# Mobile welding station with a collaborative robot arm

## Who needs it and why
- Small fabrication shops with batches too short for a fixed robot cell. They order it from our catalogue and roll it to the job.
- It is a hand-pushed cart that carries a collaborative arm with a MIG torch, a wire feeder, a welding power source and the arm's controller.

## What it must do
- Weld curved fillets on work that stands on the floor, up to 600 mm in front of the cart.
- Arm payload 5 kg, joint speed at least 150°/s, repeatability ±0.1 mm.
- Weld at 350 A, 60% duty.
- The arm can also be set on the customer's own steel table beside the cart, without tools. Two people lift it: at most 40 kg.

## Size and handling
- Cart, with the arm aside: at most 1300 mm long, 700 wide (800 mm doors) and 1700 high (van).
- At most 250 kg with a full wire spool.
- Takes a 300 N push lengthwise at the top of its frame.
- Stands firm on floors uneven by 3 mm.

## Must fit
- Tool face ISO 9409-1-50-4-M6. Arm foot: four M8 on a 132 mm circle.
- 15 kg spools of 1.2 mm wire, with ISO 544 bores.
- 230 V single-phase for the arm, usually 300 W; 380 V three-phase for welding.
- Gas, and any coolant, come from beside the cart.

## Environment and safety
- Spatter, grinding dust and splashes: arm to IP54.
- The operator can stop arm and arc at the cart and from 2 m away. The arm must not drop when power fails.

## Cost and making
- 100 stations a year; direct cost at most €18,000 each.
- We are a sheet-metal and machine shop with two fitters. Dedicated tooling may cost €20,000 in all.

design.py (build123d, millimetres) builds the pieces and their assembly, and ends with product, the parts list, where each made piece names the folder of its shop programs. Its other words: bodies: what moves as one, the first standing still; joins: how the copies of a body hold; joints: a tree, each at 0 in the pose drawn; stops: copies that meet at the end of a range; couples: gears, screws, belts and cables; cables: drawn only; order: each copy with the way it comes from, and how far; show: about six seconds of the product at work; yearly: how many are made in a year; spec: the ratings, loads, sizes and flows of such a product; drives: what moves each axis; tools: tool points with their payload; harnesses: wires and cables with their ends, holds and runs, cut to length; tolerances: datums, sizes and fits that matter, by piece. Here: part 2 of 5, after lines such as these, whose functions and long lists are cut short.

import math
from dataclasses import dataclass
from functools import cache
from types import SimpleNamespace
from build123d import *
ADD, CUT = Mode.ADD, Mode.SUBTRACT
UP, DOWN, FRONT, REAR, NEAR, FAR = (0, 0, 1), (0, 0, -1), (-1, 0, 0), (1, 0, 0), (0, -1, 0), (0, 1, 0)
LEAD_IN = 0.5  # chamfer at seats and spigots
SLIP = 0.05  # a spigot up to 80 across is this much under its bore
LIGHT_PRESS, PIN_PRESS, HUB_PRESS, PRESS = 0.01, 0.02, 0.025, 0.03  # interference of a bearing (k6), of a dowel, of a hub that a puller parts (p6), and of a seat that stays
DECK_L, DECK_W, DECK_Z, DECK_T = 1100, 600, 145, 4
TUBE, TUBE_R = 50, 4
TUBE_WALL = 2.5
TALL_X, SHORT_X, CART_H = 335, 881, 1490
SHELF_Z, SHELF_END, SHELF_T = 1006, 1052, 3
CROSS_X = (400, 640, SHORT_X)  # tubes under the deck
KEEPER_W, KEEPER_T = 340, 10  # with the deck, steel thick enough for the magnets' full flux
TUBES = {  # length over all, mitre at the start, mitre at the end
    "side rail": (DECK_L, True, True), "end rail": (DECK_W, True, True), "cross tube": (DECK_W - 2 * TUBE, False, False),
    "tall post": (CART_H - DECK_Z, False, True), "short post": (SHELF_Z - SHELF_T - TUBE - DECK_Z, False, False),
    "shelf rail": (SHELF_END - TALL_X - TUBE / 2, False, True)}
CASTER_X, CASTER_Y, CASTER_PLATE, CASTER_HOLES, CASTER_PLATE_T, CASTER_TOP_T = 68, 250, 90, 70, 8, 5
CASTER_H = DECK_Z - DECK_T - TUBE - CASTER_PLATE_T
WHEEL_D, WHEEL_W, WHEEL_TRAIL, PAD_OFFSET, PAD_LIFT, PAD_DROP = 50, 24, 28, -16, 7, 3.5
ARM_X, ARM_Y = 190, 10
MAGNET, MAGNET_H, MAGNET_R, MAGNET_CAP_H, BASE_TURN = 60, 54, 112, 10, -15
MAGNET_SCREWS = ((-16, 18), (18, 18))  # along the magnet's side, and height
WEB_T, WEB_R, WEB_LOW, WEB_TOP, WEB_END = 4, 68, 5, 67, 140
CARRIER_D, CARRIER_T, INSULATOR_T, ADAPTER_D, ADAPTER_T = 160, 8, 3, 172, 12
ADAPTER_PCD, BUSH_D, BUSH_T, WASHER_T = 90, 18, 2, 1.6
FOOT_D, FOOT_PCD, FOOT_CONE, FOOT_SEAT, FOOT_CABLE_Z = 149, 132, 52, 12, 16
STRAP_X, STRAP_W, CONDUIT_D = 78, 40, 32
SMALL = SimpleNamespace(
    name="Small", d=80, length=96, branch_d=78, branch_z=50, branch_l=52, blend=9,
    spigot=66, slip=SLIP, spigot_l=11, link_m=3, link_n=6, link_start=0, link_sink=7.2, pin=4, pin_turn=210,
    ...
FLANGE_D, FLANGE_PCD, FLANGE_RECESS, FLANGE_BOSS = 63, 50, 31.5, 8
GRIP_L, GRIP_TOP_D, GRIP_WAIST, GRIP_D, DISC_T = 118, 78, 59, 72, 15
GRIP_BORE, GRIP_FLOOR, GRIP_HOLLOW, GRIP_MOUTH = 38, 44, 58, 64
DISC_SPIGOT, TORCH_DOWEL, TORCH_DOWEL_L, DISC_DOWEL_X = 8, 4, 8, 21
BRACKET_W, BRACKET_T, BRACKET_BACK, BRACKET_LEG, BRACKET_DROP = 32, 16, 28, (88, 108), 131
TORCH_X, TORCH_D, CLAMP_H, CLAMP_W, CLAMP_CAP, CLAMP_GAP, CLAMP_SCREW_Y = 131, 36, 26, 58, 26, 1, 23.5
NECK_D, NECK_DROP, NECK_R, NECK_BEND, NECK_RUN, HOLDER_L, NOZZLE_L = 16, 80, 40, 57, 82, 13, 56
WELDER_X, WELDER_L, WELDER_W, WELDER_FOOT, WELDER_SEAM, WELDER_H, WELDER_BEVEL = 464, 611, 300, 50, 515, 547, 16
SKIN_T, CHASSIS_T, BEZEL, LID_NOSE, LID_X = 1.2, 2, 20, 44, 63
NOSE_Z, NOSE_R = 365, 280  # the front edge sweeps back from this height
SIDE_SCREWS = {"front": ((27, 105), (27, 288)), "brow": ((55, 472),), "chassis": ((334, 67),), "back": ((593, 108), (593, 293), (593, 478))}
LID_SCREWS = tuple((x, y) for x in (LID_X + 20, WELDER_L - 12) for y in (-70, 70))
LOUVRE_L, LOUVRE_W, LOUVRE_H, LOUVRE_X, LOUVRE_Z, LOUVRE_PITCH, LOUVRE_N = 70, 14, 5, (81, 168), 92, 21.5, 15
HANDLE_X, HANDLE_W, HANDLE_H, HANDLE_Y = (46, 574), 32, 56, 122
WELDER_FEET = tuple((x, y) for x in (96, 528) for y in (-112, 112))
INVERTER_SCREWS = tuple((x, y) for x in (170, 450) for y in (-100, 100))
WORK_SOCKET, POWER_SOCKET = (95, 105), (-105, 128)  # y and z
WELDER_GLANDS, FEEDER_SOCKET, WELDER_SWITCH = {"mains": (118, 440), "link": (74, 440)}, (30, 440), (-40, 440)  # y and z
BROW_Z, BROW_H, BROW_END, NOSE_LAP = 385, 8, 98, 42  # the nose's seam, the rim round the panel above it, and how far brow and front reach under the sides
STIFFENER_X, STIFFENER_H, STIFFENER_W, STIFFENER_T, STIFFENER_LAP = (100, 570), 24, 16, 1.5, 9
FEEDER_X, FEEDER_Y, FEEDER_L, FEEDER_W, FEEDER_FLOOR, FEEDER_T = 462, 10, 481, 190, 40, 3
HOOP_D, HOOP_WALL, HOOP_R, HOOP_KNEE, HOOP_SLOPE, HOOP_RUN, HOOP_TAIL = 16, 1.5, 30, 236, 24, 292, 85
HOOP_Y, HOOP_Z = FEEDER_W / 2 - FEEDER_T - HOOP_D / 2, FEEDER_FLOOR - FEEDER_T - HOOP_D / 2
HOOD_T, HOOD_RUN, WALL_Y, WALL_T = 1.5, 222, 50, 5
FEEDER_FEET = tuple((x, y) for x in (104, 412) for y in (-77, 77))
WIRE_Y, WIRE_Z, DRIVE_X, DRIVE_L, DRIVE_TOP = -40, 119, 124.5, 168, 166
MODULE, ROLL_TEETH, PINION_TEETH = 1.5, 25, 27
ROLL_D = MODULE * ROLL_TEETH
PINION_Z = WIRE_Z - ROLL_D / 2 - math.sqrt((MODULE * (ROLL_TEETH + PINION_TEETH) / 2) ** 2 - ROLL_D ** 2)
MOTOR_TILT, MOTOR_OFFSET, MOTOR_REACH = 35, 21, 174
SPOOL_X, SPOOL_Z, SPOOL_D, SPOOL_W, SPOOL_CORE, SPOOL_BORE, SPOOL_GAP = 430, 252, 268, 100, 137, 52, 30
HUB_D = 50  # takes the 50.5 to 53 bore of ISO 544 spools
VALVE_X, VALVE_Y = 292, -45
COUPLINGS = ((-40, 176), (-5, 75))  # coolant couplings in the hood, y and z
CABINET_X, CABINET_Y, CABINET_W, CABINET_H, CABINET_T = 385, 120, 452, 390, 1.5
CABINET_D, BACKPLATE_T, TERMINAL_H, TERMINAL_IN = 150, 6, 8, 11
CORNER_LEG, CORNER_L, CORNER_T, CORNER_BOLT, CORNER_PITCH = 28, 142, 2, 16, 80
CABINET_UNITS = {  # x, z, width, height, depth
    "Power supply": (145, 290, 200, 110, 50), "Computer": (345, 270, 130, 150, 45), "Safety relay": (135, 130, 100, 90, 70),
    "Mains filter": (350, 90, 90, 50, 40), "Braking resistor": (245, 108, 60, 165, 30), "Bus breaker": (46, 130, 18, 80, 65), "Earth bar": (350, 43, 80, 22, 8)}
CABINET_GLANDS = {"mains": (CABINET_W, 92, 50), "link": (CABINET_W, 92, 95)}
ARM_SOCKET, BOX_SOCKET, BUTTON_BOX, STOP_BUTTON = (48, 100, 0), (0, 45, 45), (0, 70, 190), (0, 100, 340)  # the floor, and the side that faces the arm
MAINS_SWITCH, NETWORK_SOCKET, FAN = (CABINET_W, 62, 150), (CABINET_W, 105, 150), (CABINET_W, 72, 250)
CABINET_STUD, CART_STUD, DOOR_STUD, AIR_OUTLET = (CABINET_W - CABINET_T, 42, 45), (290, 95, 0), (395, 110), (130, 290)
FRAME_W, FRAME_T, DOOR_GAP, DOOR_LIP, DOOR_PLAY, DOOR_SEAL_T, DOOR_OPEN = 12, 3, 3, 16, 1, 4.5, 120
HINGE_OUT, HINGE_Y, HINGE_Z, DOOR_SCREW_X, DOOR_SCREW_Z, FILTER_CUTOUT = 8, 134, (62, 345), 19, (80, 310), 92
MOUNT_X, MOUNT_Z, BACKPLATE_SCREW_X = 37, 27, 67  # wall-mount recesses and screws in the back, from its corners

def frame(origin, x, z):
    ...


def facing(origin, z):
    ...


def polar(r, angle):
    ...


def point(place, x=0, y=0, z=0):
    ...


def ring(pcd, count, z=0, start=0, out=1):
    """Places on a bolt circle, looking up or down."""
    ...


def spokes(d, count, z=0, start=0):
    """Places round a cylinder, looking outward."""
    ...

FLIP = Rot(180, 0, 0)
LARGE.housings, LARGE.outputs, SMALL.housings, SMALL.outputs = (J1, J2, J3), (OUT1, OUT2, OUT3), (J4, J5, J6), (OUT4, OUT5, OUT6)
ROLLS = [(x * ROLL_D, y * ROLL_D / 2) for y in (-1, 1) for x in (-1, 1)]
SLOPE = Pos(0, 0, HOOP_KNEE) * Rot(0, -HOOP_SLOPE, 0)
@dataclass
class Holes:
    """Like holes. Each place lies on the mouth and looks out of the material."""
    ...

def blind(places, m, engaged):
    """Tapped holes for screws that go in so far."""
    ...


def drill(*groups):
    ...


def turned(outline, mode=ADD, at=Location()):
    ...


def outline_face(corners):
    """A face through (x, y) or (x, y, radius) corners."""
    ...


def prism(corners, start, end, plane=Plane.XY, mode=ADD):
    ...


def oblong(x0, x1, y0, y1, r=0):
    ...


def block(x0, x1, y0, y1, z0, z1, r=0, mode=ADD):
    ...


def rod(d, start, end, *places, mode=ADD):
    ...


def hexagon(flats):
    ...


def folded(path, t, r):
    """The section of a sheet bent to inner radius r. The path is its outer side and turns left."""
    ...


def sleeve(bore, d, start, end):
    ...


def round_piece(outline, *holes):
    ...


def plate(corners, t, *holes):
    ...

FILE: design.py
# Torch holder and torch

GRIP_OUTLINE = [(FLANGE_D + SLIP, 0.5 - FLANGE_BOSS, LEAD_IN), (GRIP_TOP_D, 0.5 - FLANGE_BOSS, LEAD_IN), (GRIP_TOP_D, 6), (GRIP_WAIST, 18), (GRIP_D - 2, GRIP_L - 14), (GRIP_D, GRIP_L - 10),
                (GRIP_D, GRIP_L, LEAD_IN), (GRIP_MOUTH, GRIP_L, LEAD_IN), (GRIP_MOUTH, GRIP_L - 12), (GRIP_HOLLOW, GRIP_FLOOR), (GRIP_BORE, GRIP_FLOOR),
                (GRIP_BORE, 0, LEAD_IN), (FLANGE_D + SLIP, 0)]
GRIP_HOLES = {"bolts": Holes(ring(FLANGE_PCD, 4, 0, 45, -1), 6.6, GRIP_FLOOR), "dowel": Holes(ring(FLANGE_PCD, 1, 0, 0, -1), 6.1, 7),
              "port": Holes(spokes(GRIP_D, 1, GRIP_L - 28, -95), 12, 20), "vents": Holes([at for z in (19, GRIP_L - 13) for at in spokes(GRIP_D, 4, z, 45)], 3, 10),
              "pin": Holes(spokes(GRIP_D, 1, GRIP_L - DISC_SPIGOT / 2, 90), SMALL.pin, 5, ream=True)}  # dowels at each joint from flange to torch keep the tool point


def make_torch_spacer():
    return round_piece(GRIP_OUTLINE, *GRIP_HOLES.values())


DISC_OUTLINE = [(0, -DISC_SPIGOT), (GRIP_MOUTH - SLIP, -DISC_SPIGOT, LEAD_IN), (GRIP_MOUTH - SLIP, 0), (GRIP_D, 0, LEAD_IN), (GRIP_D, DISC_T, 1), (0, DISC_T)]
BRACKET_SCREWS = [(x, y) for x in (-9, 9) for y in (-9, 9)]
DISC_HOLES = {"bolts": Holes(ring(FLANGE_PCD, 4, DISC_T, 45), 6.6, DISC_T + DISC_SPIGOT, bore=(11, 11)), "bracket": blind([Pos(x, y, DISC_T) for x, y in BRACKET_SCREWS], 5, 10),
              "dowels": Holes(ring(2 * DISC_DOWEL_X, 2, DISC_T), TORCH_DOWEL - PIN_PRESS, TORCH_DOWEL_L / 2, ream=True),
              "pin": Holes(spokes(GRIP_MOUTH, 1, -DISC_SPIGOT / 2, 90), SMALL.pin - PIN_PRESS, 7, ream=True)}


def make_torch_disc():
    return round_piece(DISC_OUTLINE, *DISC_HOLES.values())


BRACKET_OUTLINE = [(-BRACKET_BACK, 0), (BRACKET_LEG[1] - 14, 0), (BRACKET_LEG[1], 14), (BRACKET_LEG[1], BRACKET_DROP), (BRACKET_LEG[0], BRACKET_DROP), (BRACKET_LEG[0], BRACKET_T, 16), (-BRACKET_BACK, BRACKET_T)]
SADDLE_SCREWS = [(y, z) for y in (-10, 10) for z in (-6, 6 - CLAMP_H)]
SADDLE_DOWELS = [(y, -CLAMP_H / 2) for y in (-10, 10)]
BRACKET_HOLES = {"disc dowels": Holes(ring(2 * DISC_DOWEL_X, 2, 0, 0, -1), TORCH_DOWEL + 0.02, 5, ream=True),
                 "saddle dowels": Holes([facing((BRACKET_LEG[1], y, BRACKET_DROP + z), REAR) for y, z in SADDLE_DOWELS], TORCH_DOWEL - PIN_PRESS, 5, ream=True),
                 "disc": Holes([Pos(x, y, BRACKET_T) for x, y in BRACKET_SCREWS], 5.5, BRACKET_T, bore=(10, 5.5)),
                 "saddle": Holes([facing((BRACKET_LEG[0], y, BRACKET_DROP + z), FRONT) for y, z in SADDLE_SCREWS], 4.5, 20, bore=(7.5, 5.5))}


def make_torch_bracket():
    with BuildPart() as bracket:
        prism(BRACKET_OUTLINE, -BRACKET_W / 2, BRACKET_W / 2, Plane.XZ)
        drill(*BRACKET_HOLES.values())
    return bracket.part


def clamp_outline(back):
    """Half of the split clamp, from the split to its back at x = back."""
    side = math.copysign(1, back)
    half = [(side * CLAMP_GAP, CLAMP_W / 2), (back - side * 9, CLAMP_W / 2), (back, BRACKET_W / 2)]
    return half + [(x, -y) for x, y in half[::-1]]


SADDLE_BACK = BRACKET_LEG[1] - TORCH_X
SADDLE_HOLES = {"bracket": Holes([facing((SADDLE_BACK, y, z), FRONT) for y, z in SADDLE_SCREWS], 4, 13, 13),
                "cap": Holes([facing((-CLAMP_GAP, y, -CLAMP_H / 2), REAR) for y in (-CLAMP_SCREW_Y, CLAMP_SCREW_Y)], 5, 20, 20),
                "dowels": Holes([facing((SADDLE_BACK, y, z), FRONT) for y, z in SADDLE_DOWELS], TORCH_DOWEL + 0.02, 11, ream=True),
                "key": Holes([facing((SADDLE_BACK, 0, -CLAMP_H / 2), FRONT)], TORCH_DOWEL - PIN_PRESS, 6, ream=True)}
CLAMP_CAP_HOLES = Holes([facing((CLAMP_CAP, y, -CLAMP_H / 2), REAR) for y in (-CLAMP_SCREW_Y, CLAMP_SCREW_Y)], 5.5, CLAMP_CAP - CLAMP_GAP, bore=(9, 16))


def clamp_half(back, *holes):
    with BuildPart() as half:
        prism(clamp_outline(back), -CLAMP_H, 0)
        rod(TORCH_D, -CLAMP_H, 0, mode=CUT)
        drill(*holes)
    return half.part


def make_clamp_saddle():
    return clamp_half(SADDLE_BACK, *SADDLE_HOLES.values())


def make_clamp_cap():
    return clamp_half(CLAMP_CAP, CLAMP_CAP_HOLES)


TORCH_INLET, TORCH_CUFF = -CLAMP_H - 4, 38


def make_torch_body():
    top = TORCH_INLET - TORCH_CUFF
    return round_piece([(6, TORCH_INLET), (CONDUIT_D + 1, TORCH_INLET), (CONDUIT_D + 1.5, top), (TORCH_D, top), (TORCH_D, 0),
                        (44, 0, 1), (44, 24, 2), (22, 35), (NECK_D, 38), (NECK_D, 20), (6, 20)], Holes(spokes(TORCH_D, 1, -CLAMP_H / 2, 180), TORCH_DOWEL + 0.02, 3.5))


def make_torch_neck():
    run = polar(NECK_RUN, 90 + NECK_BEND)
    with BuildPart() as neck:
        with BuildLine(Plane.XZ):
            FilletPolyline((0, 20), (0, NECK_DROP), (run[0], NECK_DROP + run[1]), radius=NECK_R)
        with BuildSketch(Plane.XY.offset(20)):
            Circle(NECK_D / 2)
            Circle(3, mode=CUT)
        sweep()
    return neck.part


def make_tip_holder():
    grooves = [p for z in (4, 8) for p in ((18, z), (16.5, z), (16.5, z + 1), (18, z + 1))]
    return round_piece([(6, 0), (18, 0, 1), *grooves, (18, HOLDER_L), (14, HOLDER_L), (14, HOLDER_L + 12), (10, HOLDER_L + 14), (10, 40), (6, 40)], Holes(spokes(10, 4, 30, 45), 2, 3))


def make_contact_tip():
    return round_piece([(1.3, 33), (6, 33), (6, 40), (8, 40), (8, 60), (4, HOLDER_L + NOZZLE_L - 1), (1.3, HOLDER_L + NOZZLE_L - 1)])


def make_gas_nozzle():
    end = HOLDER_L + NOZZLE_L
    with BuildPart() as nozzle:
        turned([(14, HOLDER_L), (19, HOLDER_L, LEAD_IN), (19, end - 20), (18, end - 19), (18, end - 6), (16, end), (13, end), (14, end - 8)])
        rod(4, HOLDER_L + 8, HOLDER_L + 30, *ring(21.5, 6, start=30), mode=CUT)
    return nozzle.part


# Cart

def frame_tube(name):
    """Square tube along z; a mitre leaves the +x side long."""
    (length, first, last), half = TUBES[name], TUBE / 2
    with BuildPart() as tube:
        with BuildSketch():
            RectangleRounded(TUBE, TUBE, TUBE_R)
            RectangleRounded(TUBE - 2 * TUBE_WALL, TUBE - 2 * TUBE_WALL, TUBE_R - TUBE_WALL, mode=CUT)
        extrude(amount=length)
        if first:
            split(bisect_by=Plane((0, 0, half), z_dir=(1, 0, 1)))
        if last:
            split(bisect_by=Plane((0, 0, length - half), z_dir=(1, 0, -1)))
    return tube.part


def make_side_rail():
    return frame_tube("side rail")


def make_end_rail():
    return frame_tube("end rail")


def make_cross_tube():
    return frame_tube("cross tube")


def make_tall_post():
    return frame_tube("tall post")


def make_short_post():
    return frame_tube("short post")


def make_shelf_rail():
    return frame_tube("shelf rail")


WELDER_ANCHORS = Holes([facing((WELDER_X + x, y, 0), DOWN) for x, y in WELDER_FEET], 7.5, DECK_T)  # welder and feeder are screwed down through their feet
FEEDER_ANCHORS = Holes([facing((FEEDER_X + x, FEEDER_Y + y, 0), DOWN) for x, y in FEEDER_FEET], 7, SHELF_T)


def make_deck_plate():
    return plate(oblong(0, DECK_L, -DECK_W / 2, DECK_W / 2, 3), DECK_T, WELDER_ANCHORS)


def make_keeper_plate():
    """Lies under the magnets; plug welds draw it flat against the deck."""
    return plate(oblong(TUBE + 8, CROSS_X[0] - TUBE / 2 - 8, ARM_Y - KEEPER_W / 2, ARM_Y + KEEPER_W / 2, 10), KEEPER_T,
                 Holes([Pos(ARM_X, ARM_Y) * at for at in ring(MAGNET_R, 3, KEEPER_T, BASE_TURN + 60)], 20, KEEPER_T))


CABINET_BOLTS = [(x, (CABINET_D + y) / 2) for x in (CABINET_T + CORNER_BOLT, CABINET_W - CABINET_T - CORNER_BOLT) for y in (-CORNER_PITCH, CORNER_PITCH)]
SHELF_HOLES = Holes([Pos(CABINET_X + x, CABINET_Y + y, SHELF_T) for x, y in CABINET_BOLTS], 8, SHELF_T)


def make_shelf_plate():
    front, post = TALL_X - TUBE / 2, TALL_X + TUBE / 2 + 0.5
    half = [(front, TUBE + 0.5 - DECK_W / 2), (post, TUBE + 0.5 - DECK_W / 2, 2), (post, -DECK_W / 2), (SHELF_END, -DECK_W / 2, 3)]
    return plate(half + [(p[0], -p[1], *p[2:]) for p in half[::-1]], SHELF_T, SHELF_HOLES, FEEDER_ANCHORS, Holes([Pos(CABINET_X, CABINET_Y, SHELF_T) * Pos(ARM_SOCKET)], 36, SHELF_T))


def make_tie_mount():
    with BuildPart() as mount:
        block(-10, 10, -10, 10, 0, 1.2, 2)
        block(-6, 6, -3, 3, 1.2, 5)
        block(-3, 3, -4, 4, 1.2, 3.6, mode=CUT)
    return mount.part


CASTER_PCD = CASTER_HOLES * math.sqrt(2)
CASTER_PLATE_HOLES = Holes(ring(CASTER_PCD, 4, CASTER_PLATE_T, 45), 6, CASTER_PLATE_T, CASTER_PLATE_T)
CASTER_SQUARE = oblong(-CASTER_PLATE / 2, CASTER_PLATE / 2, -CASTER_PLATE / 2, CASTER_PLATE / 2, 6)


def make_caster_plate():
    return plate(CASTER_SQUARE, CASTER_PLATE_T, CASTER_PLATE_HOLES)


def swivel_race(play):
    top = CASTER_H - CASTER_TOP_T
    return [(0, top - 8 - play), (40 + play, top - 8 - play), (40 + play, top - 5 + play), (32 + play, top - 5 + play), (32 + play, top), (0, top)]


def make_caster_top():
    with BuildPart() as top:
        prism(CASTER_SQUARE, CASTER_H - CASTER_TOP_T, CASTER_H)
        turned(swivel_race(0))
        drill(Holes(ring(CASTER_PCD, 4, CASTER_H, 45), 6.6, CASTER_TOP_T))
    return top.part


AXLE, JACK = frame((WHEEL_TRAIL, 0, WHEEL_D / 2), REAR, FAR), Pos(PAD_OFFSET, 0, 0)
THUMB_Z = (38, 48)


def make_caster_body():
    top = CASTER_H - CASTER_TOP_T - 1
    with BuildPart() as body:
        turned([(0, 19), (64, 19, 3), (68, 40), (66, top - 6, 4), (0, top - 6)], at=JACK)
        prism([(0, 19), (14, 19), (20, 12, 6), (44, 12, 14), (44, 42, 10), (30, top - 8, 6), (0, top - 8)], -22, 22, Plane.XZ)
        rod(62, top - 12, top)
        rod(WHEEL_D + 4, -WHEEL_W / 2 - 0.3, WHEEL_W / 2 + 0.3, AXLE, mode=CUT)
        rod(8, -23, 23, AXLE)
        prism(oblong(PAD_OFFSET - 22, PAD_OFFSET + 22, THUMB_Z[0] - 6, THUMB_Z[1] + PAD_LIFT, 1.5), -40, 40, Plane.XZ, CUT)
        rod(20, THUMB_Z[0] - 6, THUMB_Z[0] - PAD_DROP, JACK)
        rod(12, 0, 66, JACK, mode=CUT)
        turned(swivel_race(0.1), CUT)
    return body.part


def make_caster_wheel():
    return round_piece([(8.1, -WHEEL_W / 2), (WHEEL_D, -WHEEL_W / 2, 2), (WHEEL_D, WHEEL_W / 2, 2), (8.1, WHEEL_W / 2)])


def make_caster_thumbwheel():
    with BuildPart() as wheel:
        rod(40, *THUMB_Z)
        rod(5, *THUMB_Z, *ring(42, 12), mode=CUT)
        rod(12, 5, 58)
    return wheel.part


def make_caster_pad():
    return round_piece([(0, 0), (42, 0, 1), (42, 6), (32, 11), (12, 11), (12, 5), (0, 5)])


# Magnetic base

def magnet_holes(out=0):
    return Holes([facing((x, side * (MAGNET / 2 + out), z), (0, side, 0)) for side in (-1, 1) for x, z in MAGNET_SCREWS], 6, 10, 10)


MAGNET_CORNERS = [Pos(x, y) for x in (-18.5, 18.5) for y in (-18.5, 18.5)]
MAGNET_COVER_HOLES = Holes([at * Pos(0, 0, MAGNET_H) for at in MAGNET_CORNERS], 3, 7, 7)


def make_magnet():
    with BuildPart() as body:
        block(-MAGNET / 2, MAGNET / 2, -MAGNET / 2, MAGNET / 2, 0, MAGNET_H, 3)
        drill(magnet_holes(), MAGNET_COVER_HOLES)
    return body.part


def make_magnet_cover():
    with BuildPart() as cover:
        block(-23, 23, -23, 23, 0, MAGNET_CAP_H, 3)
        turned([(0, 0), (16.1, 0), (16.1, 3.1), (9.1, 3.1), (9.1, MAGNET_CAP_H), (0, MAGNET_CAP_H)], CUT)
        with BuildSketch(Plane.XY.offset(MAGNET_CAP_H)):  # the stop groove allows half a turn
            SlotArc(Edge.make_circle(9, start_angle=90, end_angle=270), 3.1)
        extrude(amount=-3, mode=CUT)
        drill(Holes([at * Pos(0, 0, MAGNET_CAP_H) for at in MAGNET_CORNERS], 3.4, MAGNET_CAP_H, bore=(6, 3)))
    return cover.part


def make_magnet_lever():
    with BuildPart() as lever:
        turned([(0, 0.1), (16, 0.1), (16, 3), (9, 3), (9, MAGNET_CAP_H + 0.2), (23, MAGNET_CAP_H + 0.2), (23, MAGNET_CAP_H + 2), (9, MAGNET_CAP_H + 2), (9, 22), (0, 22)])
        rod(3, MAGNET_CAP_H - 2.5, MAGNET_CAP_H + 1, Pos(0, -9))
        block(-6, 6, -22, 62, 21, 32, 4)
    return lever.part


def make_base_web():
    """Runs from the side of one magnet to the side of the next; the magnets lie 60 degrees to either side of x."""
    face = MAGNET / 2
    knee = (WEB_R - WEB_T - face * math.sin(math.radians(60))) / math.cos(math.radians(60))
    half = [tuple(Vector(along, -face).rotate(Axis.Z, 60))[:2] for along in (WEB_END, knee)]
    with BuildPart() as web:
        prism(folded(half + [(x, -y) for x, y in half[::-1]], WEB_T, WEB_T), WEB_LOW, WEB_TOP)
        prism([(-30, 22, 12), (62, 29, 6), (-22, 56, 12)], WEB_R - WEB_T - 1, WEB_R + 1, Plane.YZ, CUT)
        for side in (-1, 1):
            flank = Rot(0, 0, 60 * side) * Pos(0, -side * (face + WEB_T / 2), 0) * Rot(90, 0, 0)
            prism([(knee + 20, WEB_TOP), (knee + 34, MAGNET_H - 2), (WEB_END + 1, MAGNET_H - 2), (WEB_END + 1, WEB_TOP)], -WEB_T, WEB_T, Plane(flank), CUT)
            rod(7, -WEB_T, WEB_T, *[flank * Pos(MAGNET_R + x, z) for x, z in MAGNET_SCREWS], mode=CUT)
    return web.part


CARRIER_HOLES = Holes(ring(ADAPTER_PCD, 6, CARRIER_T), 6, CARRIER_T, CARRIER_T)


def make_carrier_plate():
    return round_piece(sleeve(60, CARRIER_D, 0, CARRIER_T), CARRIER_HOLES)


INSULATOR_HOLES = Holes(ring(ADAPTER_PCD, 6, INSULATOR_T), 8.2, INSULATOR_T)


def make_insulator():
    return round_piece(sleeve(0, CARRIER_D, 0, INSULATOR_T), INSULATOR_HOLES)  # keeps welding current out of the arm


ADAPTER_OUTLINE = [(60, 0, LEAD_IN), (ADAPTER_D, 0, 1), (ADAPTER_D, ADAPTER_T, 1), (60, ADAPTER_T, LEAD_IN)]
ADAPTER_HOLES = {"carrier": Holes(ring(ADAPTER_PCD, 6, ADAPTER_T), 8.2, ADAPTER_T, bore=(BUSH_D + 2, 4.5)), "foot": Holes(ring(FOOT_PCD, 4, ADAPTER_T, 45), 8, ADAPTER_T, ADAPTER_T),
                 "dowels": Holes(ring(FOOT_PCD, 2, ADAPTER_T, 90), 7.98, ADAPTER_T, ream=True)}


def make_adapter_disc():
    return round_piece(ADAPTER_OUTLINE, *ADAPTER_HOLES.values())


def make_adapter_bush():
    """Its sleeve runs on through the insulator. Under the steel washer, 9 kN of preload press the collar with 45 MPa"""
    low = ADAPTER_HOLES["carrier"].bore[1] - ADAPTER_T - INSULATOR_T + 0.5
    return round_piece([(6.3, low), (8, low), (8, 0), (BUSH_D, 0), (BUSH_D, BUSH_T), (6.3, BUSH_T)])


def make_insulating_bush():
    return round_piece([(6.3, -3.5), (8, -3.5), (8, 0), (13, 0), (13, 1.5), (6.3, 1.5)])


def dowel(d, length):
    return round_piece([(0, 0), (d, 0, 0.1 * d), (d, length, 0.1 * d), (0, length)])


# Welder

WELDER_IN = WELDER_W / 2 - SKIN_T
CLEARANCE, PILOT = 5.5, 3.8  # for 4.8 tapping screws
SOCKET_KEY = 3  # keeps a welding socket from turning with its plug


def side_places(names, sides=(-1, 1), y=WELDER_W / 2):
    return [facing((x, side * y, z), (0, side, 0)) for side in sides for name in names for x, z in SIDE_SCREWS[name]]


def case_profile():
    """The welder's side, with its swept front edge."""
    x = NOSE_R - math.sqrt(NOSE_R ** 2 - (WELDER_SEAM - NOSE_Z) ** 2)
    with BuildSketch() as side:
        with BuildLine():
            Polyline((0, NOSE_Z), (0, WELDER_FOOT), (WELDER_L, WELDER_FOOT), (WELDER_L, WELDER_SEAM), (x, WELDER_SEAM))
            RadiusArc((0, NOSE_Z), (x, WELDER_SEAM), NOSE_R)
        make_face()
    return side.sketch


def louvre_hood(drop, hand):
    """A louvre's skin, open downward, or the room under it."""
    with BuildPart() as hood:
        for y, high in ((-LOUVRE_W / 2, LOUVRE_H), (LOUVRE_W / 2, 0.01)):
            with BuildSketch(Plane.XZ.offset(-y)):
                corners = [(-LOUVRE_L / 2, -SKIN_T), (LOUVRE_L / 2, -SKIN_T), (LOUVRE_L / 2, 0), (LOUVRE_L / 2 - high, high), (high - LOUVRE_L / 2, high), (-LOUVRE_L / 2, 0)]
                Polygon(*[(x, hand * (z + SKIN_T - drop)) for x, z in corners][::hand], align=None)
        loft(ruled=True)
    return hood.part


def welder_side(hand):
    """Lies flat, with x along the welder and y up; its outer face looks to +z for hand 1."""
    skin, room = louvre_hood(0, hand), louvre_hood(SKIN_T, hand)
    with BuildPart() as side:
        extrude(case_profile(), SKIN_T, dir=(0, 0, hand))
        with Locations(*[(x, LOUVRE_Z + k * LOUVRE_PITCH) for x in LOUVRE_X for k in range(LOUVRE_N)]):
            add(skin)
            add(room, mode=CUT)
        rod(CLEARANCE, -SKIN_T, SKIN_T, *[Pos(*p) for row in SIDE_SCREWS.values() for p in row], mode=CUT)
    return side.part


def make_welder_near_side():
    return welder_side(1)


def make_welder_far_side():
    return welder_side(-1)


def make_side_stiffener():
    """Spot-welded inside a side's top edge, it reaches up behind the lid"""
    with BuildPart() as angle:
        length = STIFFENER_X[1] - STIFFENER_X[0]
        prism(folded([(0, STIFFENER_W), (0, 0), (STIFFENER_H, 0)], STIFFENER_T, STIFFENER_T), -length / 2, length / 2, Plane.XZ)
    return angle.part


def case_section(inset, low):
    """The case seen from its end, so far inside its skin."""
    y, top, bevel = WELDER_W / 2 - inset, WELDER_H - inset, WELDER_BEVEL - 0.5 * inset
    return [(y, low), (y, top - bevel), (y - bevel, top), (bevel - y, top), (-y, top - bevel), (-y, low)]


def handle_places(x, z):
    return [facing((x, y, z), DOWN) for y in (-HANDLE_Y, HANDLE_Y)]


def make_welder_lid():
    with BuildPart() as lid:
        prism(folded(case_section(0, WELDER_SEAM + 0.5), SKIN_T, 2), LID_NOSE, WELDER_L, Plane.YZ)
        prism([(0, WELDER_SEAM), (LID_NOSE, WELDER_SEAM), (LID_X, WELDER_H - WELDER_BEVEL - 2), (LID_X, WELDER_H + 1), (0, WELDER_H + 1)], -WELDER_W, WELDER_W, Plane.XZ, CUT)
        drill(Holes([Pos(x, y, WELDER_H) for x, y in LID_SCREWS] + handle_places(HANDLE_X[1], WELDER_H - SKIN_T), CLEARANCE, SKIN_T))
    return lid.part


def make_welder_chassis():
    with BuildPart() as tray:
        prism(folded([(-WELDER_IN, WELDER_FOOT + 30), (-WELDER_IN, WELDER_FOOT), (WELDER_IN, WELDER_FOOT), (WELDER_IN, WELDER_FOOT + 30)], CHASSIS_T, 2), 1, WELDER_L - CHASSIS_T, Plane.YZ)
        drill(Holes(side_places(["chassis"], y=WELDER_IN), PILOT, CHASSIS_T), Holes([Pos(x, y, WELDER_FOOT + CHASSIS_T) for x, y in WELDER_FEET + INVERTER_SCREWS], 6.6, CHASSIS_T))
    return tray.part


def on_back(y, z):
    return facing((WELDER_L, y, z), REAR)


def make_welder_back():
    inner, top = WELDER_L - CHASSIS_T, WELDER_H - SKIN_T
    with BuildPart() as back:
        prism(folded([(WELDER_L - 32, -WELDER_IN), (WELDER_L, -WELDER_IN), (WELDER_L, WELDER_IN), (WELDER_L - 32, WELDER_IN)], CHASSIS_T, 2), WELDER_FOOT + 32, WELDER_SEAM + 8)
        prism(folded([(WELDER_L, WELDER_SEAM), (WELDER_L, top), (HANDLE_X[1] - 16, top)], CHASSIS_T, 2), -HANDLE_Y - 8, HANDLE_Y + 8, Plane.XZ)  # carries the rear handle
        prism(case_section(SKIN_T + 4, WELDER_FOOT), inner, WELDER_L, Plane.YZ)
        with BuildSketch(Plane.YZ.offset(inner)):  # fan outlet
            with Locations((0, 280)):
                with GridLocations(90, 16, 2, 11):
                    SlotOverall(80, 7)
        extrude(amount=CHASSIS_T, mode=CUT)
        drill(Holes(side_places(["back"], y=WELDER_IN) + [Pos(x, y, top) for x, y in LID_SCREWS[2:]], PILOT, CHASSIS_T),
              Holes(handle_places(HANDLE_X[1], top - CHASSIS_T), CLEARANCE, CHASSIS_T), Holes([on_back(*POWER_SOCKET)], 24.4, CHASSIS_T),
              Holes([on_back(*FEEDER_SOCKET)], 20.4, CHASSIS_T), Holes([on_back(*WELDER_SWITCH)], 22.4, CHASSIS_T),
              *[Holes([on_back(*p)], 20.4 if name == "mains" else 16.4, CHASSIS_T) for name, p in WELDER_GLANDS.items()])
        y, z = POWER_SOCKET
        block(inner, WELDER_L, y, y + 14.5, z - SOCKET_KEY / 2 - 0.3, z + SOCKET_KEY / 2 + 0.3, mode=CUT)
    return back.part


FASCIA_KNEE, FASCIA_LEAN, FASCIA_R = 415, 20, 148
FASCIA = Pos(-BEZEL, 0, FASCIA_KNEE) * Rot(0, FASCIA_LEAN, 0) * frame((0, 0, 0), NEAR, FRONT)
PANEL = FASCIA * Pos(0, 75)
PANEL_SCREWS = [PANEL * Pos(x, 0) for x in (-110, 110)]
HANDLES = [Pos(HANDLE_X[0], 0, WELDER_H - SKIN_T), Pos(HANDLE_X[1], 0, WELDER_H)]


def make_welder_front():
    """The lower part of the black nose, folded and welded to the chassis like the back. Its cheeks reach under the sides."""
    low = WELDER_FOOT + 32
    with BuildPart() as front:
        prism(folded([(NOSE_LAP, WELDER_IN), (-BEZEL, WELDER_IN), (-BEZEL, -WELDER_IN), (NOSE_LAP, -WELDER_IN)], CHASSIS_T, 2), WELDER_FOOT + 4, BROW_Z)
        block(1, NOSE_LAP, -WELDER_W, WELDER_W, WELDER_FOOT, low, mode=CUT)
        prism(folded([(-BEZEL, low), (-BEZEL, WELDER_FOOT), (1, WELDER_FOOT)], CHASSIS_T, 2), 4 - WELDER_IN, WELDER_IN - 4, Plane.XZ)
        with BuildSketch(Plane.YZ.offset(-BEZEL)):  # air inlet
            with Locations((0, 228)):
                with GridLocations(124, 16, 2, 10):
                    SlotOverall(108, 7)
            with Locations(WORK_SOCKET):
                Circle(12.2)
                Rectangle(14.5, SOCKET_KEY + 0.6, align=(Align.MAX, Align.CENTER))
        extrude(amount=CHASSIS_T, mode=CUT)
        drill(Holes(side_places(["front"], y=WELDER_IN), PILOT, CHASSIS_T))
    return front.part


def make_welder_brow():
    """The hood of the nose, welded on the front. It stands out round the fascia, reaches under sides and lid, and carries the front handle."""
    rim, shoulder, top = -BEZEL - BROW_H, WELDER_H - WELDER_BEVEL - 3, WELDER_H - SKIN_T
    peak = rim + (shoulder - FASCIA_KNEE) * math.tan(math.radians(FASCIA_LEAN))
    with BuildPart() as brow:
        prism(folded(case_section(SKIN_T, BROW_Z), CHASSIS_T, 2), rim, BROW_END, Plane.YZ)
        prism([(rim, BROW_Z, 3), (NOSE_LAP, BROW_Z), (BROW_END, WELDER_SEAM - 15), (BROW_END, WELDER_H), (peak, WELDER_H), (peak, shoulder), (rim, FASCIA_KNEE, FASCIA_R)],
              -WELDER_W, WELDER_W, Plane.XZ, Mode.INTERSECT)
        drill(Holes(side_places(["brow"], y=WELDER_IN) + [Pos(x, y, top) for x, y in LID_SCREWS[:2]], PILOT, CHASSIS_T), Holes(handle_places(HANDLE_X[0], top - CHASSIS_T), CLEARANCE, CHASSIS_T))
    return brow.part

def make_welder_fascia():
    """Leans back inside the brow, and carries the panel."""
    half, run, corner = WELDER_IN - CHASSIS_T, (WELDER_H - SKIN_T - CHASSIS_T - FASCIA_KNEE) / math.cos(math.radians(FASCIA_LEAN)), WELDER_BEVEL
    with BuildPart() as fascia:
        prism(folded([tuple((FASCIA * Pos(0, run)).position)[::2], (-BEZEL, FASCIA_KNEE), (-BEZEL, BROW_Z)], CHASSIS_T, FASCIA_R), -half, half, Plane.XZ)
        for side in (-1, 1):
            prism([(side * half, run - corner - 1), (side * half, run), (side * (half - corner), run)], -CHASSIS_T, 0, Plane(FASCIA), CUT)
        prism(oblong(-100, 100, -32, 32, 4), -CHASSIS_T, 0, Plane(PANEL), CUT)
        drill(Holes(PANEL_SCREWS, PILOT, CHASSIS_T))
    return fascia.part


HANDLE_HOLES = Holes(handle_places(0, 0), PILOT, 17.5)


def handle_outline(inset):
    out, inside, top, under = HANDLE_Y + 11 - inset, HANDLE_Y - 11 + inset, HANDLE_H - inset, HANDLE_H - 20 + inset
    half = [(inside, under, 25 + inset), (inside, inset), (out, inset), (out, top, 45 - inset)]
    return outline_face(half + [(-p[0], *p[1:]) for p in half[::-1]])


def make_welder_handle():
    """A bow of H section, with a boss in each foot."""
    outer, pocket = handle_outline(0), handle_outline(3.5)
    with BuildPart() as handle:
        for side in (-1, 1):
            extrude(Plane.YZ * outer, HANDLE_W / 2, dir=(side, 0, 0), taper=1.5)
        for side in (-1, 1):
            extrude(Plane.YZ.offset(1.5 * side) * pocket, HANDLE_W / 2, dir=(side, 0, 0), taper=-1.5, mode=CUT)
        for at in HANDLE_HOLES.places:
            turned([(0, -1), (10, -1), (10, -19.5), (0, -19.5)], at=at)
        drill(HANDLE_HOLES)
    return handle.part


def make_welder_panel():
    with BuildPart() as panel:
        block(-120, 120, -42, 42, 0, 2, 5)
        block(-98, 98, -30, 30, -16, 0, 4)
        rod(22, 2, 12, Pos(-60, -14), Pos(60, -14))
        for x in (-60, 60):
            block(x - 28, x + 28, 8, 32, 2, 3, 2)
        drill(Holes([Pos(x, 0, 2) for x in (-110, 110)], CLEARANCE, 2))
    return panel.part


INVERTER_HOLES = Holes([facing((x, y, 0), DOWN) for x, y in INVERTER_SCREWS], 6, 12, 12)


def make_inverter():
    """Transformer and choke below; heat sinks, capacitors, control board and fan above"""
    with BuildPart() as unit:
        block(140, 480, -115, 115, 0, 12)
        block(140, 560, -3, 3, 12, 400)
        block(160, 300, -75, 75, 12, 130, 12)
        block(340, 450, -55, 55, 12, 115, 12)
        block(160, 500, -30, 30, 150, 300)
        for z in range(150, 300, 24):
            block(160, 500, -95, 95, z, z + 6)
        rod(50, 3, 95, *[facing((x, 0, 350), NEAR) for x in (200, 260, 320, 380)])
        block(170, 420, 3, 22, 315, 395)
        block(440, 520, -3, 136, 360, 400)
        block(520, 560, -86, 86, 142, 314)
        rod(160, 0, 25, facing((535, 0, 228), REAR), mode=CUT)
        drill(INVERTER_HOLES)
    return unit.part


def foot_inserts(high):
    return Holes([Pos(0, 0, high), FLIP], 6, 14, 14)


def make_welder_foot():
    return plate(oblong(-32, 32, -26, 26, 8), WELDER_FOOT, foot_inserts(WELDER_FOOT))


def make_weld_socket():
    with BuildPart() as socket:
        turned([(0, -26), (10, -26), (10, -18), (24, -18), (24, 0), (44, 0), (42, 13, 2), (13, 13), (13, -10), (0, -10)])
        block(11, 14, -SOCKET_KEY / 2, SOCKET_KEY / 2, -1.8, 0)
    return socket.part


def make_weld_socket_nut():
    return plate(hexagon(32), 7, Holes([Pos(0, 0, 7)], 24, 7))


def make_weld_plug():
    """An angled plug; its lead leaves along x."""
    with BuildPart() as plug:
        turned([(0, -8), (13, -8), (13, 13), (30, 13), (30, 36, 3), (0, 36)])
        rod(19, 0, 24, facing((0, 0, 25), REAR))
    return plug.part


def make_welder_switch():
    """Its neck comes through the sheet from inside, and the knob's collar is screwed on it"""
    with BuildPart() as switch:
        block(-24, 24, -27, 27, -46, -CHASSIS_T, 3)
        rod(22, -CHASSIS_T, 7)
    return switch.part


def make_welder_switch_knob():
    with BuildPart() as knob:
        turned([(22, 0), (48, 0), (48, 4, 1), (34, 4), (34, 11, 1), (0, 11), (0, 8), (22, 8)])
        block(-17, 17, -4, 4, 11, 26, 2)
    return knob.part


M12_H, M23_H, RJ45_H = 14, 18, 12


def make_panel_socket(m, barrel, high):
    """A round socket, held by a lock nut behind the sheet"""
    with BuildPart() as socket:
        turned([(0, -10), (m, -10), (m, 0), (barrel, 0), (barrel, high, 0.5), (barrel - 3, high), (barrel - 3, high - 1), (0, high - 1)])
        prism(hexagon(m + 4), 0, 3)
    return socket.part


WORK_CLAMP_H, POT_MAGNET = 22, sleeve(26, 48, 0, 6)


def make_work_clamp():
    """A brass contact within a ring magnet"""
    return round_piece([(0, 0), *POT_MAGNET[:1], *POT_MAGNET[:0:-1], (60, 0, 1), (60, 18, 2), (24, 18), (24, WORK_CLAMP_H), (10, WORK_CLAMP_H), (10, 42, 1), (0, 42)])


def make_pot_magnet():
    return round_piece(POT_MAGNET)


# Wire feeder

def hoop_path():
    top = point(SLOPE, HOOP_RUN)
    side = [(HOOP_TAIL, -HOOP_Y, HOOP_Z), (0, -HOOP_Y, HOOP_Z), (0, -HOOP_Y, HOOP_KNEE), (top[0], -HOOP_Y, top[2])]
    return side + [(x, -y, z) for x, y, z in side[::-1]]


def make_feeder_hoop():
    with BuildPart() as hoop:
        with BuildLine():
            FilletPolyline(*hoop_path(), radius=HOOP_R)
        with BuildSketch(Plane(hoop_path()[0], z_dir=FRONT)):
            Circle(HOOP_D / 2)
            Circle(HOOP_D / 2 - HOOP_WALL, mode=CUT)
        sweep()
    return hoop.part


def make_tube_plug():
    bore = HOOP_D - 2 * HOOP_WALL + 0.04
    return round_piece([(0, -10), (bore, -10, 1), (bore, 0), (HOOP_D - 0.5, 0), (HOOP_D - 0.5, 3, 1), (0, 3)])  # its ribs, 0.4 high when free, are drawn laid flat


DRIVE_BOLTS = [(DRIVE_X + x, WIRE_Y) for x in (-45, 45)]
VALVE_BOLTS = [(VALVE_X + x, VALVE_Y) for x in (-9, 9)]


def make_feeder_base():
    half, low = FEEDER_W / 2, FEEDER_FLOOR - 19
    with BuildPart() as base:
        prism(folded([(half, low), (half, FEEDER_FLOOR), (-half, FEEDER_FLOOR), (-half, low)], FEEDER_T, 3), HOOP_R + 2, FEEDER_L, Plane.YZ)
        prism([(FEEDER_L - 20, low), (FEEDER_L, low, 9), (FEEDER_L, low + 12), (FEEDER_L + 1, low + 12), (FEEDER_L + 1, low - 1), (FEEDER_L - 20, low - 1)], -half, half, Plane.XZ, CUT)
        drill(*[Holes([Pos(x, y, FEEDER_FLOOR) for x, y in spots], d, FEEDER_T) for spots, d in ((FEEDER_FEET, 6.6), (DRIVE_BOLTS, 8.4), (VALVE_BOLTS, 4.5))])
    return base.part


DRIVE_INSULATOR_HOLES = Holes([Pos(x, y, INSULATOR_T) for x, y in DRIVE_BOLTS], 8.4, INSULATOR_T)


def make_drive_insulator():
    """The wire drive is at welding voltage; this plate and two bushes keep it off the frame"""
    return plate(oblong(DRIVE_X - 75, DRIVE_X + 75, WIRE_Y - DRIVE_FRONT - 3, WIRE_Y - DRIVE_BACK + 3, 3), INSULATOR_T, DRIVE_INSULATOR_HOLES)


HOOD_OUT = HOOP_D / 2 + HOOD_T
CONTROL_LEAD, WALL_HOLE, HOOD_HOLE = (100, 36, -35), 24, 36
CONTROL_SCREWS = [SLOPE * Pos(x, 4, HOOD_OUT) for x in (45, 125)]


def on_hood(y, z):
    return facing((-HOOD_OUT, y, z), FRONT)


def make_feeder_hood():
    end, knee = point(SLOPE, HOOD_RUN, 0, HOOD_OUT), HOOP_KNEE + HOOD_OUT * math.tan(math.radians(45 - HOOP_SLOPE / 2))
    with BuildPart() as hood:
        prism(folded([(end[0], end[2]), (-HOOD_OUT, knee), (-HOOD_OUT, HOOP_Z + 22)], HOOD_T, HOOP_R + HOOP_D / 2), -HOOP_Y, HOOP_Y, Plane.XZ)
        drill(Holes([on_hood(WIRE_Y, WIRE_Z)], HOOD_HOLE, HOOD_T), Holes([on_hood(*p) for p in COUPLINGS], 12.2, HOOD_T), Holes(CONTROL_SCREWS, 4.5, HOOD_T))
    return hood.part


def make_feeder_wall():
    """Carries the spool. Lies flat, with x along the feeder and y up."""
    top = SPOOL_Z + 32
    with BuildPart() as wall:
        prism([(40, FEEDER_FLOOR), (243, FEEDER_FLOOR), (243, 88, 5), (378, 88, 5), (378, FEEDER_FLOOR), (FEEDER_L - 4, FEEDER_FLOOR), (FEEDER_L - 4, top, 25), (215, top, 4),
               *[point(SLOPE, x, 0, HOOP_D / 2)[::2] for x in (HOOD_RUN - 4, 47)]], 0, WALL_T)
        block(243, 378, 126, 192, 0, WALL_T, 5, CUT)
        drill(Holes([Pos(SPOOL_X, SPOOL_Z) * at for at in ring(36, 3, WALL_T, 30)], 6.6, WALL_T), Holes([Pos(FEEDER_L - 18, z, WALL_T) for z in (76, 120)], 8, WALL_T),
              Holes([Pos(*point(SLOPE * Pos(0, 0, HOOP_D / 2), *CONTROL_LEAD)[::2], WALL_T)], WALL_HOLE, WALL_T))
    return wall.part


def make_feeder_foot():
    high = FEEDER_FLOOR - FEEDER_T
    return round_piece([(0, 0), (17, 0, 1), (24, high), (0, high)], foot_inserts(high))


def gear_outline(teeth):
    """Involute teeth, 20 degrees, with one tooth on +x."""
    pitch_r = MODULE * teeth / 2
    base_r = pitch_r * math.cos(math.radians(20))
    involute = lambda r: math.degrees(math.tan(a := math.acos(min(base_r / r, 1))) - a)
    half = lambda r: 90 / teeth - math.degrees(0.06 / pitch_r) + involute(pitch_r) - involute(r)
    radii = (pitch_r - 1.25 * MODULE, base_r, pitch_r - 0.35 * MODULE, pitch_r + 0.3 * MODULE, pitch_r + MODULE)
    return [polar(r, 360 * k / teeth + side * half(r)) for k in range(teeth) for side in (-1, 1) for r in radii[::-side]]


GEAR_Z, DRIVE_BACK, DRIVE_FRONT = (-14, -6), -23, 27
DRIVE_LOW, DRIVE_HIGH = FEEDER_FLOOR + INSULATOR_T - WIRE_Z, DRIVE_TOP - WIRE_Z
DRIVE_OUTLINE = [(side * x, y, 3) for side in (1, -1) for x, y in ((72, DRIVE_LOW), (72, -42), (DRIVE_L / 2, -26), (DRIVE_L / 2, DRIVE_HIGH))[::side]]
DRIVE_HOLES = Holes([facing((x - DRIVE_X, DRIVE_LOW, 0), NEAR) for x, _ in DRIVE_BOLTS], 6, 12, 12)
KNOB_HOLES = [Holes([facing((x, DRIVE_HIGH, 10), FAR) for x in (-75, 75)], 6, 8, 8), Holes([Pos(x, y, 6.2) * Rot(0, 0, math.copysign(35, x)) for x, y in ROLLS[:2]], 6, 8, 8)]
COVER_PEGS = [Pos(x, DRIVE_LOW + 7, DRIVE_FRONT) for x in (-30, 30)]
WIRE_LINE = facing((0, 0, 0), REAR)


def make_wire_drive_body():
    """x along the wire, y up, z toward the cover."""
    with BuildPart() as body:
        prism(DRIVE_OUTLINE, DRIVE_BACK, DRIVE_FRONT)
        block(-66, 66, DRIVE_LOW + 14, DRIVE_HIGH + 1, GEAR_Z[0] - 0.2, DRIVE_FRONT, 4, CUT)
        block(-12, 12, -6, 6, GEAR_Z[0] - 0.2, 8, 2)
        rod(10, GEAR_Z[0] - 0.2, 6.2, *[Pos(*p) for p in ROLLS[:2]])
        rod(6, GEAR_Z[0] - 0.2, 20, Pos(-8, 39), Pos(8, 39))
        rod(12, DRIVE_L / 2, DRIVE_L / 2 + 14, WIRE_LINE)
        rod(2, -DRIVE_L, DRIVE_L, WIRE_LINE, mode=CUT)
        rod(30, DRIVE_BACK, 0, Pos(0, PINION_Z - WIRE_Z), mode=CUT)
        drill(DRIVE_HOLES, *KNOB_HOLES, Holes(COVER_PEGS, 5, 7))
        for x in (-75, 75):
            for y in (-12, 14, 32):
                block(x - 4, x + 4, y - 6, y + 6, DRIVE_FRONT - 8, DRIVE_FRONT, 2, CUT)
    return body.part


def make_pressure_arm(hand):
    with BuildPart() as arm:
        prism([(hand * x, y, 3) for x, y in ((1, 46), (1, 31), (30, 7), (46, 7), (65.5, 34), (65.5, 46))], 6.2, 14)
        rod(10, GEAR_Z[0], 6.2, Pos(hand * ROLL_D, ROLL_D / 2))
        rod(6, 0, 14, Pos(hand * 8, 39), mode=CUT)
        rod(6, 6, 14, Pos(hand * ROLL_D, ROLL_D / 2), mode=CUT)
    return arm.part


def make_roll_knob():
    return round_piece([(0, -6), (6, -6), (6, 0), (22, 0), (22, 8, 2), (0, 8)])


def make_roll_keeper():
    with BuildPart() as keeper:
        prism([(-13, 13, 11), (-9, -36, 7), (9, -36, 7), (13, 13, 11)], 0, 4)
        prism(hexagon(12), 4, 11)
        rod(6, -6, 0)
    return keeper.part


def make_tension_knob():
    return round_piece([(0, -6), (6, -6), (6, 0), (9, 0), (9, 6), (17, 6), (17, 30), (14, 42, 2), (0, 42)])


def make_feed_roll():
    with BuildPart() as roll:
        prism(gear_outline(ROLL_TEETH), *GEAR_Z)
        d = ROLL_D - 0.3
        turned([(0, GEAR_Z[1]), (30, GEAR_Z[1]), (30, -5), (d, -5), (d, -0.65), (d - 1.3, 0), (d, 0.65), (d, 6, 0.5), (0, 6)])  # vee for 1.2 wire
        rod(10.06, GEAR_Z[0], 6, mode=CUT)
    return roll.part


def make_feed_pinion():
    with BuildPart() as pinion:
        prism(gear_outline(PINION_TEETH), *GEAR_Z)
        turned([(0, DRIVE_BACK - 20), (10, DRIVE_BACK - 20), (10, GEAR_Z[1]), (24, GEAR_Z[1]), (24, 12, 2), (0, 12)])
    return pinion.part


MOTOR_AXIS = Rot(0, 0, MOTOR_TILT) * frame((0, MOTOR_OFFSET, DRIVE_BACK - 33), FAR, REAR)


def make_feed_motor():
    with BuildPart() as motor:
        rod(76, DRIVE_BACK - 58, DRIVE_BACK)
        rod(30.012, DRIVE_BACK, DRIVE_BACK + 8)
        turned([(0, -10), (36, -10), (36, 50), (62, 56), (62, MOTOR_REACH, 4), (0, MOTOR_REACH)], at=MOTOR_AXIS)
        rod(10.06, DRIVE_BACK - 20.2, 0, mode=CUT)
    return motor.part


def make_feed_encoder():
    with BuildPart() as box:
        prism([(28, 128), (80, 134, 8), (88, 170, 8), (28, 168)], -14, 14, Plane(MOTOR_AXIS * Rot(90, 0, 0)))
        rod(62, 0, MOTOR_REACH, MOTOR_AXIS, mode=CUT)
    return box.part


def make_wire_drive_cover():
    with BuildPart() as cover:
        prism(DRIVE_OUTLINE, DRIVE_FRONT, DRIVE_FRONT + 3)
        rod(5.012, -6, 0, *COVER_PEGS)
    return cover.part


EURO_L, EURO_M = 72, 33


def make_torch_socket():
    """Euro central connector, from the wire drive forward."""
    with BuildPart() as socket:
        turned([(0, 0), (14, 0), (14, 16), (26, 16), (26, 28), (16, 28), (16, EURO_L - 4), (EURO_M, EURO_L - 4), (EURO_M, EURO_L + 14), (0, EURO_L + 14)])
        block(-18, 26, -6, 6, 17, 27)
        rod(2, 0, EURO_L + 14, mode=CUT)
    return socket.part


PLUG_L, PLUG_CUFF = 205, 22


def make_torch_plug():
    with BuildPart() as plug:
        turned([(EURO_M, 0), (44, 0, 3), (44, 24, 2), (38, 24), (40, 60), (36, 136), (32, 138), (35, 142), (36, PLUG_L), (CONDUIT_D + 1.5, PLUG_L), (CONDUIT_D + 1, PLUG_L - PLUG_CUFF), (2, PLUG_L - PLUG_CUFF), (2, 14), (EURO_M, 14)])
        rod(7, 0, 24, *ring(48, 10), mode=CUT)  # grip flutes of the ring nut
        for z in (176, 184, 192):
            turned(sleeve(34.5, 38, z, z + 3))
        rod(6, -3, 2, *[at for z in (42, 122) for at in spokes(39, 1, z, -90)], mode=CUT)  # wells of the shells' screws
    return plug.part


def make_hose_coupling():
    with BuildPart() as coupling:
        turned([(0, -14), (12, -14), (12, 2), (15, 2), (15, 22), (12, 23), (12, 34), (0, 34)])
        prism(hexagon(17), 0, 5)
        rod(5, -14, 34, mode=CUT)
    return coupling.part


def make_coupling_nut():
    return plate(hexagon(17), 5, Holes([Pos(0, 0, 5)], 12, 5))


CONTROL_HOLES = Holes([Pos(x, 0, 0) for x in (45, 125)], 4, 10, 10)


def make_feeder_control():
    with BuildPart() as box:
        block(24, 140, -36, 36, -62, 0, 5)
        drill(CONTROL_HOLES)
    return box.part


VALVE_HOLES = Holes([facing((x - VALVE_X, 0, 0), DOWN) for x, _ in VALVE_BOLTS], 4, 8, 8)


def make_gas_valve():
    with BuildPart() as valve:
        block(-16, 16, -13, 13, 0, 22, 3)
        block(-12, 14, -12, 12, 22, 34, 4)
        rod(10, -26, 26, facing((0, 0, 14), REAR))
        drill(VALVE_HOLES)
    return valve.part


HUB_HOLES = Holes(ring(36, 3, 0, 30, -1), 6, 12, 12)


def spindle_outline(play):
    return [(24 + play, SPOOL_GAP - 8), (24 + play, 110 - play), (30 + play, 110 - play), (30 + play, 116 + play), (0, 116 + play)]


def make_spool_spindle():
    return round_piece([(0, 0), (52, 0), (52, SPOOL_GAP - 8), *spindle_outline(0)], HUB_HOLES)


def make_spool_hub():
    with BuildPart() as hub:
        turned([*spindle_outline(0.1)[::-1], (64, SPOOL_GAP - 8), (64, SPOOL_GAP), (HUB_D, SPOOL_GAP), (HUB_D, SPOOL_GAP + SPOOL_W - 1, 3), (40, SPOOL_GAP + SPOOL_W - 1),
                (40, SPOOL_GAP + SPOOL_W + 12), (0, SPOOL_GAP + SPOOL_W + 12)])
        block(-7, 7, 28, 52, SPOOL_GAP - 8, SPOOL_GAP, 3)
        rod(9, SPOOL_GAP, SPOOL_GAP + 12, Pos(0, 44.5))  # drive pin
    return hub.part


def make_spool_nut():
    with BuildPart() as nut:
        turned([(40, 0), (58, 0), (56, 17, 3), (0, 17), (0, 14), (40, 14)])
        block(-36, 36, -4, 4, 15, 24, 3)
    return nut.part


def make_spool():
    with BuildPart() as spool:
        half = [(SPOOL_CORE, 0), (SPOOL_CORE + 8, 0), (SPOOL_CORE + 8, 3), (SPOOL_D - 6, 3), (SPOOL_D - 6, 0), (SPOOL_D, 0), (SPOOL_D, 6), (SPOOL_CORE + 8, 6)]
        turned(half + [(d, SPOOL_W - z) for d, z in half[::-1]])
        with Locations((0, 0, 2), (0, 0, SPOOL_W - 2)):
            with PolarLocations((SPOOL_D + SPOOL_CORE) / 4, 24):
                Box((SPOOL_D - SPOOL_CORE) / 2 - 3, 2, 3)
        with Locations((0, 0, SPOOL_W / 2)):
            with PolarLocations((SPOOL_CORE + SPOOL_BORE) / 4 + 1, 3, 90):
                Box((SPOOL_CORE - SPOOL_BORE) / 2, 4, SPOOL_W)
        turned(sleeve(SPOOL_BORE, SPOOL_BORE + 7, 0, SPOOL_W))
        rod(16, 0, 16, Pos(0, 44.5))
        rod(10, 0, 14, Pos(0, 44.5), mode=CUT)
        rod(4, 0, SPOOL_W, *ring(SPOOL_D - 16, 6, start=22.5), mode=CUT)  # holes for the wire's end
        rod(14, 2.4, 3, *ring(SPOOL_CORE + 66, 6, start=52.5))  # ejector pads
    return spool.part


WIRE_PACK_D = 226


def make_wire_pack():
    return round_piece(sleeve(SPOOL_CORE + 8, WIRE_PACK_D, 6, SPOOL_W - 6))


# Controller

def pan(w, h, depth, t):
    """A sheet on z = 0 with its four edges folded up."""
    for plane, size, (start, end) in ((Plane.XZ, w, (2 * t - h, -2 * t)), (Plane.YZ, h, (2 * t, w - 2 * t))):
        prism(folded([(0, depth), (0, 0), (size, 0), (size, depth)], t, t), start, end, plane)


def unit_screws(name):
    x, z, w, h, _ = CABINET_UNITS[name]
    return [(x + side * (w / 2 + 7), z + side * (h / 2 - 10)) for side in (-1, 1)]


def on_cabinet(spot):
    """A place on the outside of the floor or of a side."""
    return frame(spot, UP, REAR if spot[0] else FRONT) if spot[2] else frame(spot, REAR, DOWN)


CASE = frame((0, 0, CABINET_H), REAR, FAR)
DOOR = frame((0, CABINET_D + DOOR_GAP + CABINET_T, 0), REAR, NEAR)
DOOR_FRAME = frame((0, CABINET_D, 0), REAR, NEAR)
DOOR_SCREWS = [Pos(DOOR_SCREW_X, z) * FLIP for z in DOOR_SCREW_Z]
FRAME_HOLES = Holes(DOOR_SCREWS, 4, FRAME_T, FRAME_T)
HINGES, HINGE_FACE = [Pos(CABINET_W + HINGE_OUT, HINGE_Y, z) for z in HINGE_Z], DOOR.position.Y - HINGE_Y
HINGE_HOLES = {"case": Holes([facing((4 - HINGE_OUT, -15, -z), REAR) for z in (8, 22)], CLEARANCE, 4), "door": Holes([facing((-35, HINGE_FACE + 4, z), FAR) for z in (8, 22)], CLEARANCE, 4)}
FILTERS = [on_cabinet(FAN), DOOR * frame((*AIR_OUTLET, 0), FAR, DOWN)]
FILTER_HOLES = Holes([Pos(x, y, 3) for x in (-55, 55) for y in (-36, 36)], CLEARANCE, 3)
EARTH_POINT = (CABINET_W - 60, CABINET_H - 150)


def back_corners(x):
    return [facing((u, v, 0), DOWN) for u in (x, CABINET_W - x) for v in (MOUNT_Z, CABINET_H - MOUNT_Z)]


BACKPLATE_HOLES = [*[Holes(back_corners(x), 6, BACKPLATE_T, BACKPLATE_T) for x in (BACKPLATE_SCREW_X, MOUNT_X)],
                   Holes([facing((*p, 0), DOWN) for p in [(x, CABINET_H - z) for name in CABINET_UNITS for x, z in unit_screws(name)] + [EARTH_POINT]], 4, BACKPLATE_T, BACKPLATE_T)]


def make_backplate():
    return plate(oblong(22, CABINET_W - 22, 15, CABINET_H - 15, 5), BACKPLATE_T, *BACKPLATE_HOLES)


def make_mount_plug():
    """ISO 4026 M6 x 6; shuts a wall-mount hole that isn't used."""
    with BuildPart() as screw:
        turned([(0, -6), (6, -6, 0.7), (6, 0, 0.5), (0, 0)])
        prism(hexagon(3), -3, 0, mode=CUT)
    return screw.part


def filter_cutout(at):
    prism(oblong(-FILTER_CUTOUT / 2, FILTER_CUTOUT / 2, -FILTER_CUTOUT / 2, FILTER_CUTOUT / 2, 2), -CABINET_T, 0, Plane(at), CUT)
    drill(Holes([at * screw for screw in FILTER_HOLES.places], PILOT, FILTER_HOLES.depth + CABINET_T))


def hinge_pilots(leaf, local):
    return Holes([local * at * screw for at in HINGES for screw in HINGE_HOLES[leaf].places], PILOT, HINGE_HOLES[leaf].depth + CABINET_T)


def make_cabinet():
    local = CASE.inverse()
    cutouts = {16.4: [*CABINET_GLANDS.values(), BOX_SOCKET, CART_STUD], 20.4: [ARM_SOCKET], 22.4: [MAINS_SWITCH, NETWORK_SOCKET, STOP_BUTTON]}
    with BuildPart() as case:
        pan(CABINET_W, CABINET_H, CABINET_D, CABINET_T)
        drill(Holes(BACKPLATE_HOLES[0].places, 7, CABINET_T), Holes([local * Pos(x, y, CABINET_T) for x, y in CABINET_BOLTS], 8, CABINET_T), hinge_pilots("case", local),
              *[Holes([local * on_cabinet(p) for p in spots], d, CABINET_T) for d, spots in cutouts.items()])
        filter_cutout(local * FILTERS[0])
        for at in BACKPLATE_HOLES[1].places:  # the backplate is the floor of the wall-mount recesses
            prism(oblong(-12, 12, -9, 9, 3), -CABINET_T, 0, Plane(at), CUT)
    return case.part


def cabinet_outline(inset, r=0):
    return oblong(inset, CABINET_W - inset, inset, CABINET_H - inset, r)


def make_cabinet_frame():
    """Welded into the opening, it is the face that the door's seal closes on"""
    with BuildPart() as rim:
        prism(cabinet_outline(CABINET_T, 1), 0, FRAME_T)
        prism(cabinet_outline(CABINET_T + FRAME_W, 4), 0, FRAME_T, mode=CUT)
        for z in DOOR_SCREW_Z:
            block(FRAME_W - 4, DOOR_SCREW_X + 6, z - 8, z + 8, 0, FRAME_T, 4)
        drill(FRAME_HOLES)
    return rim.part
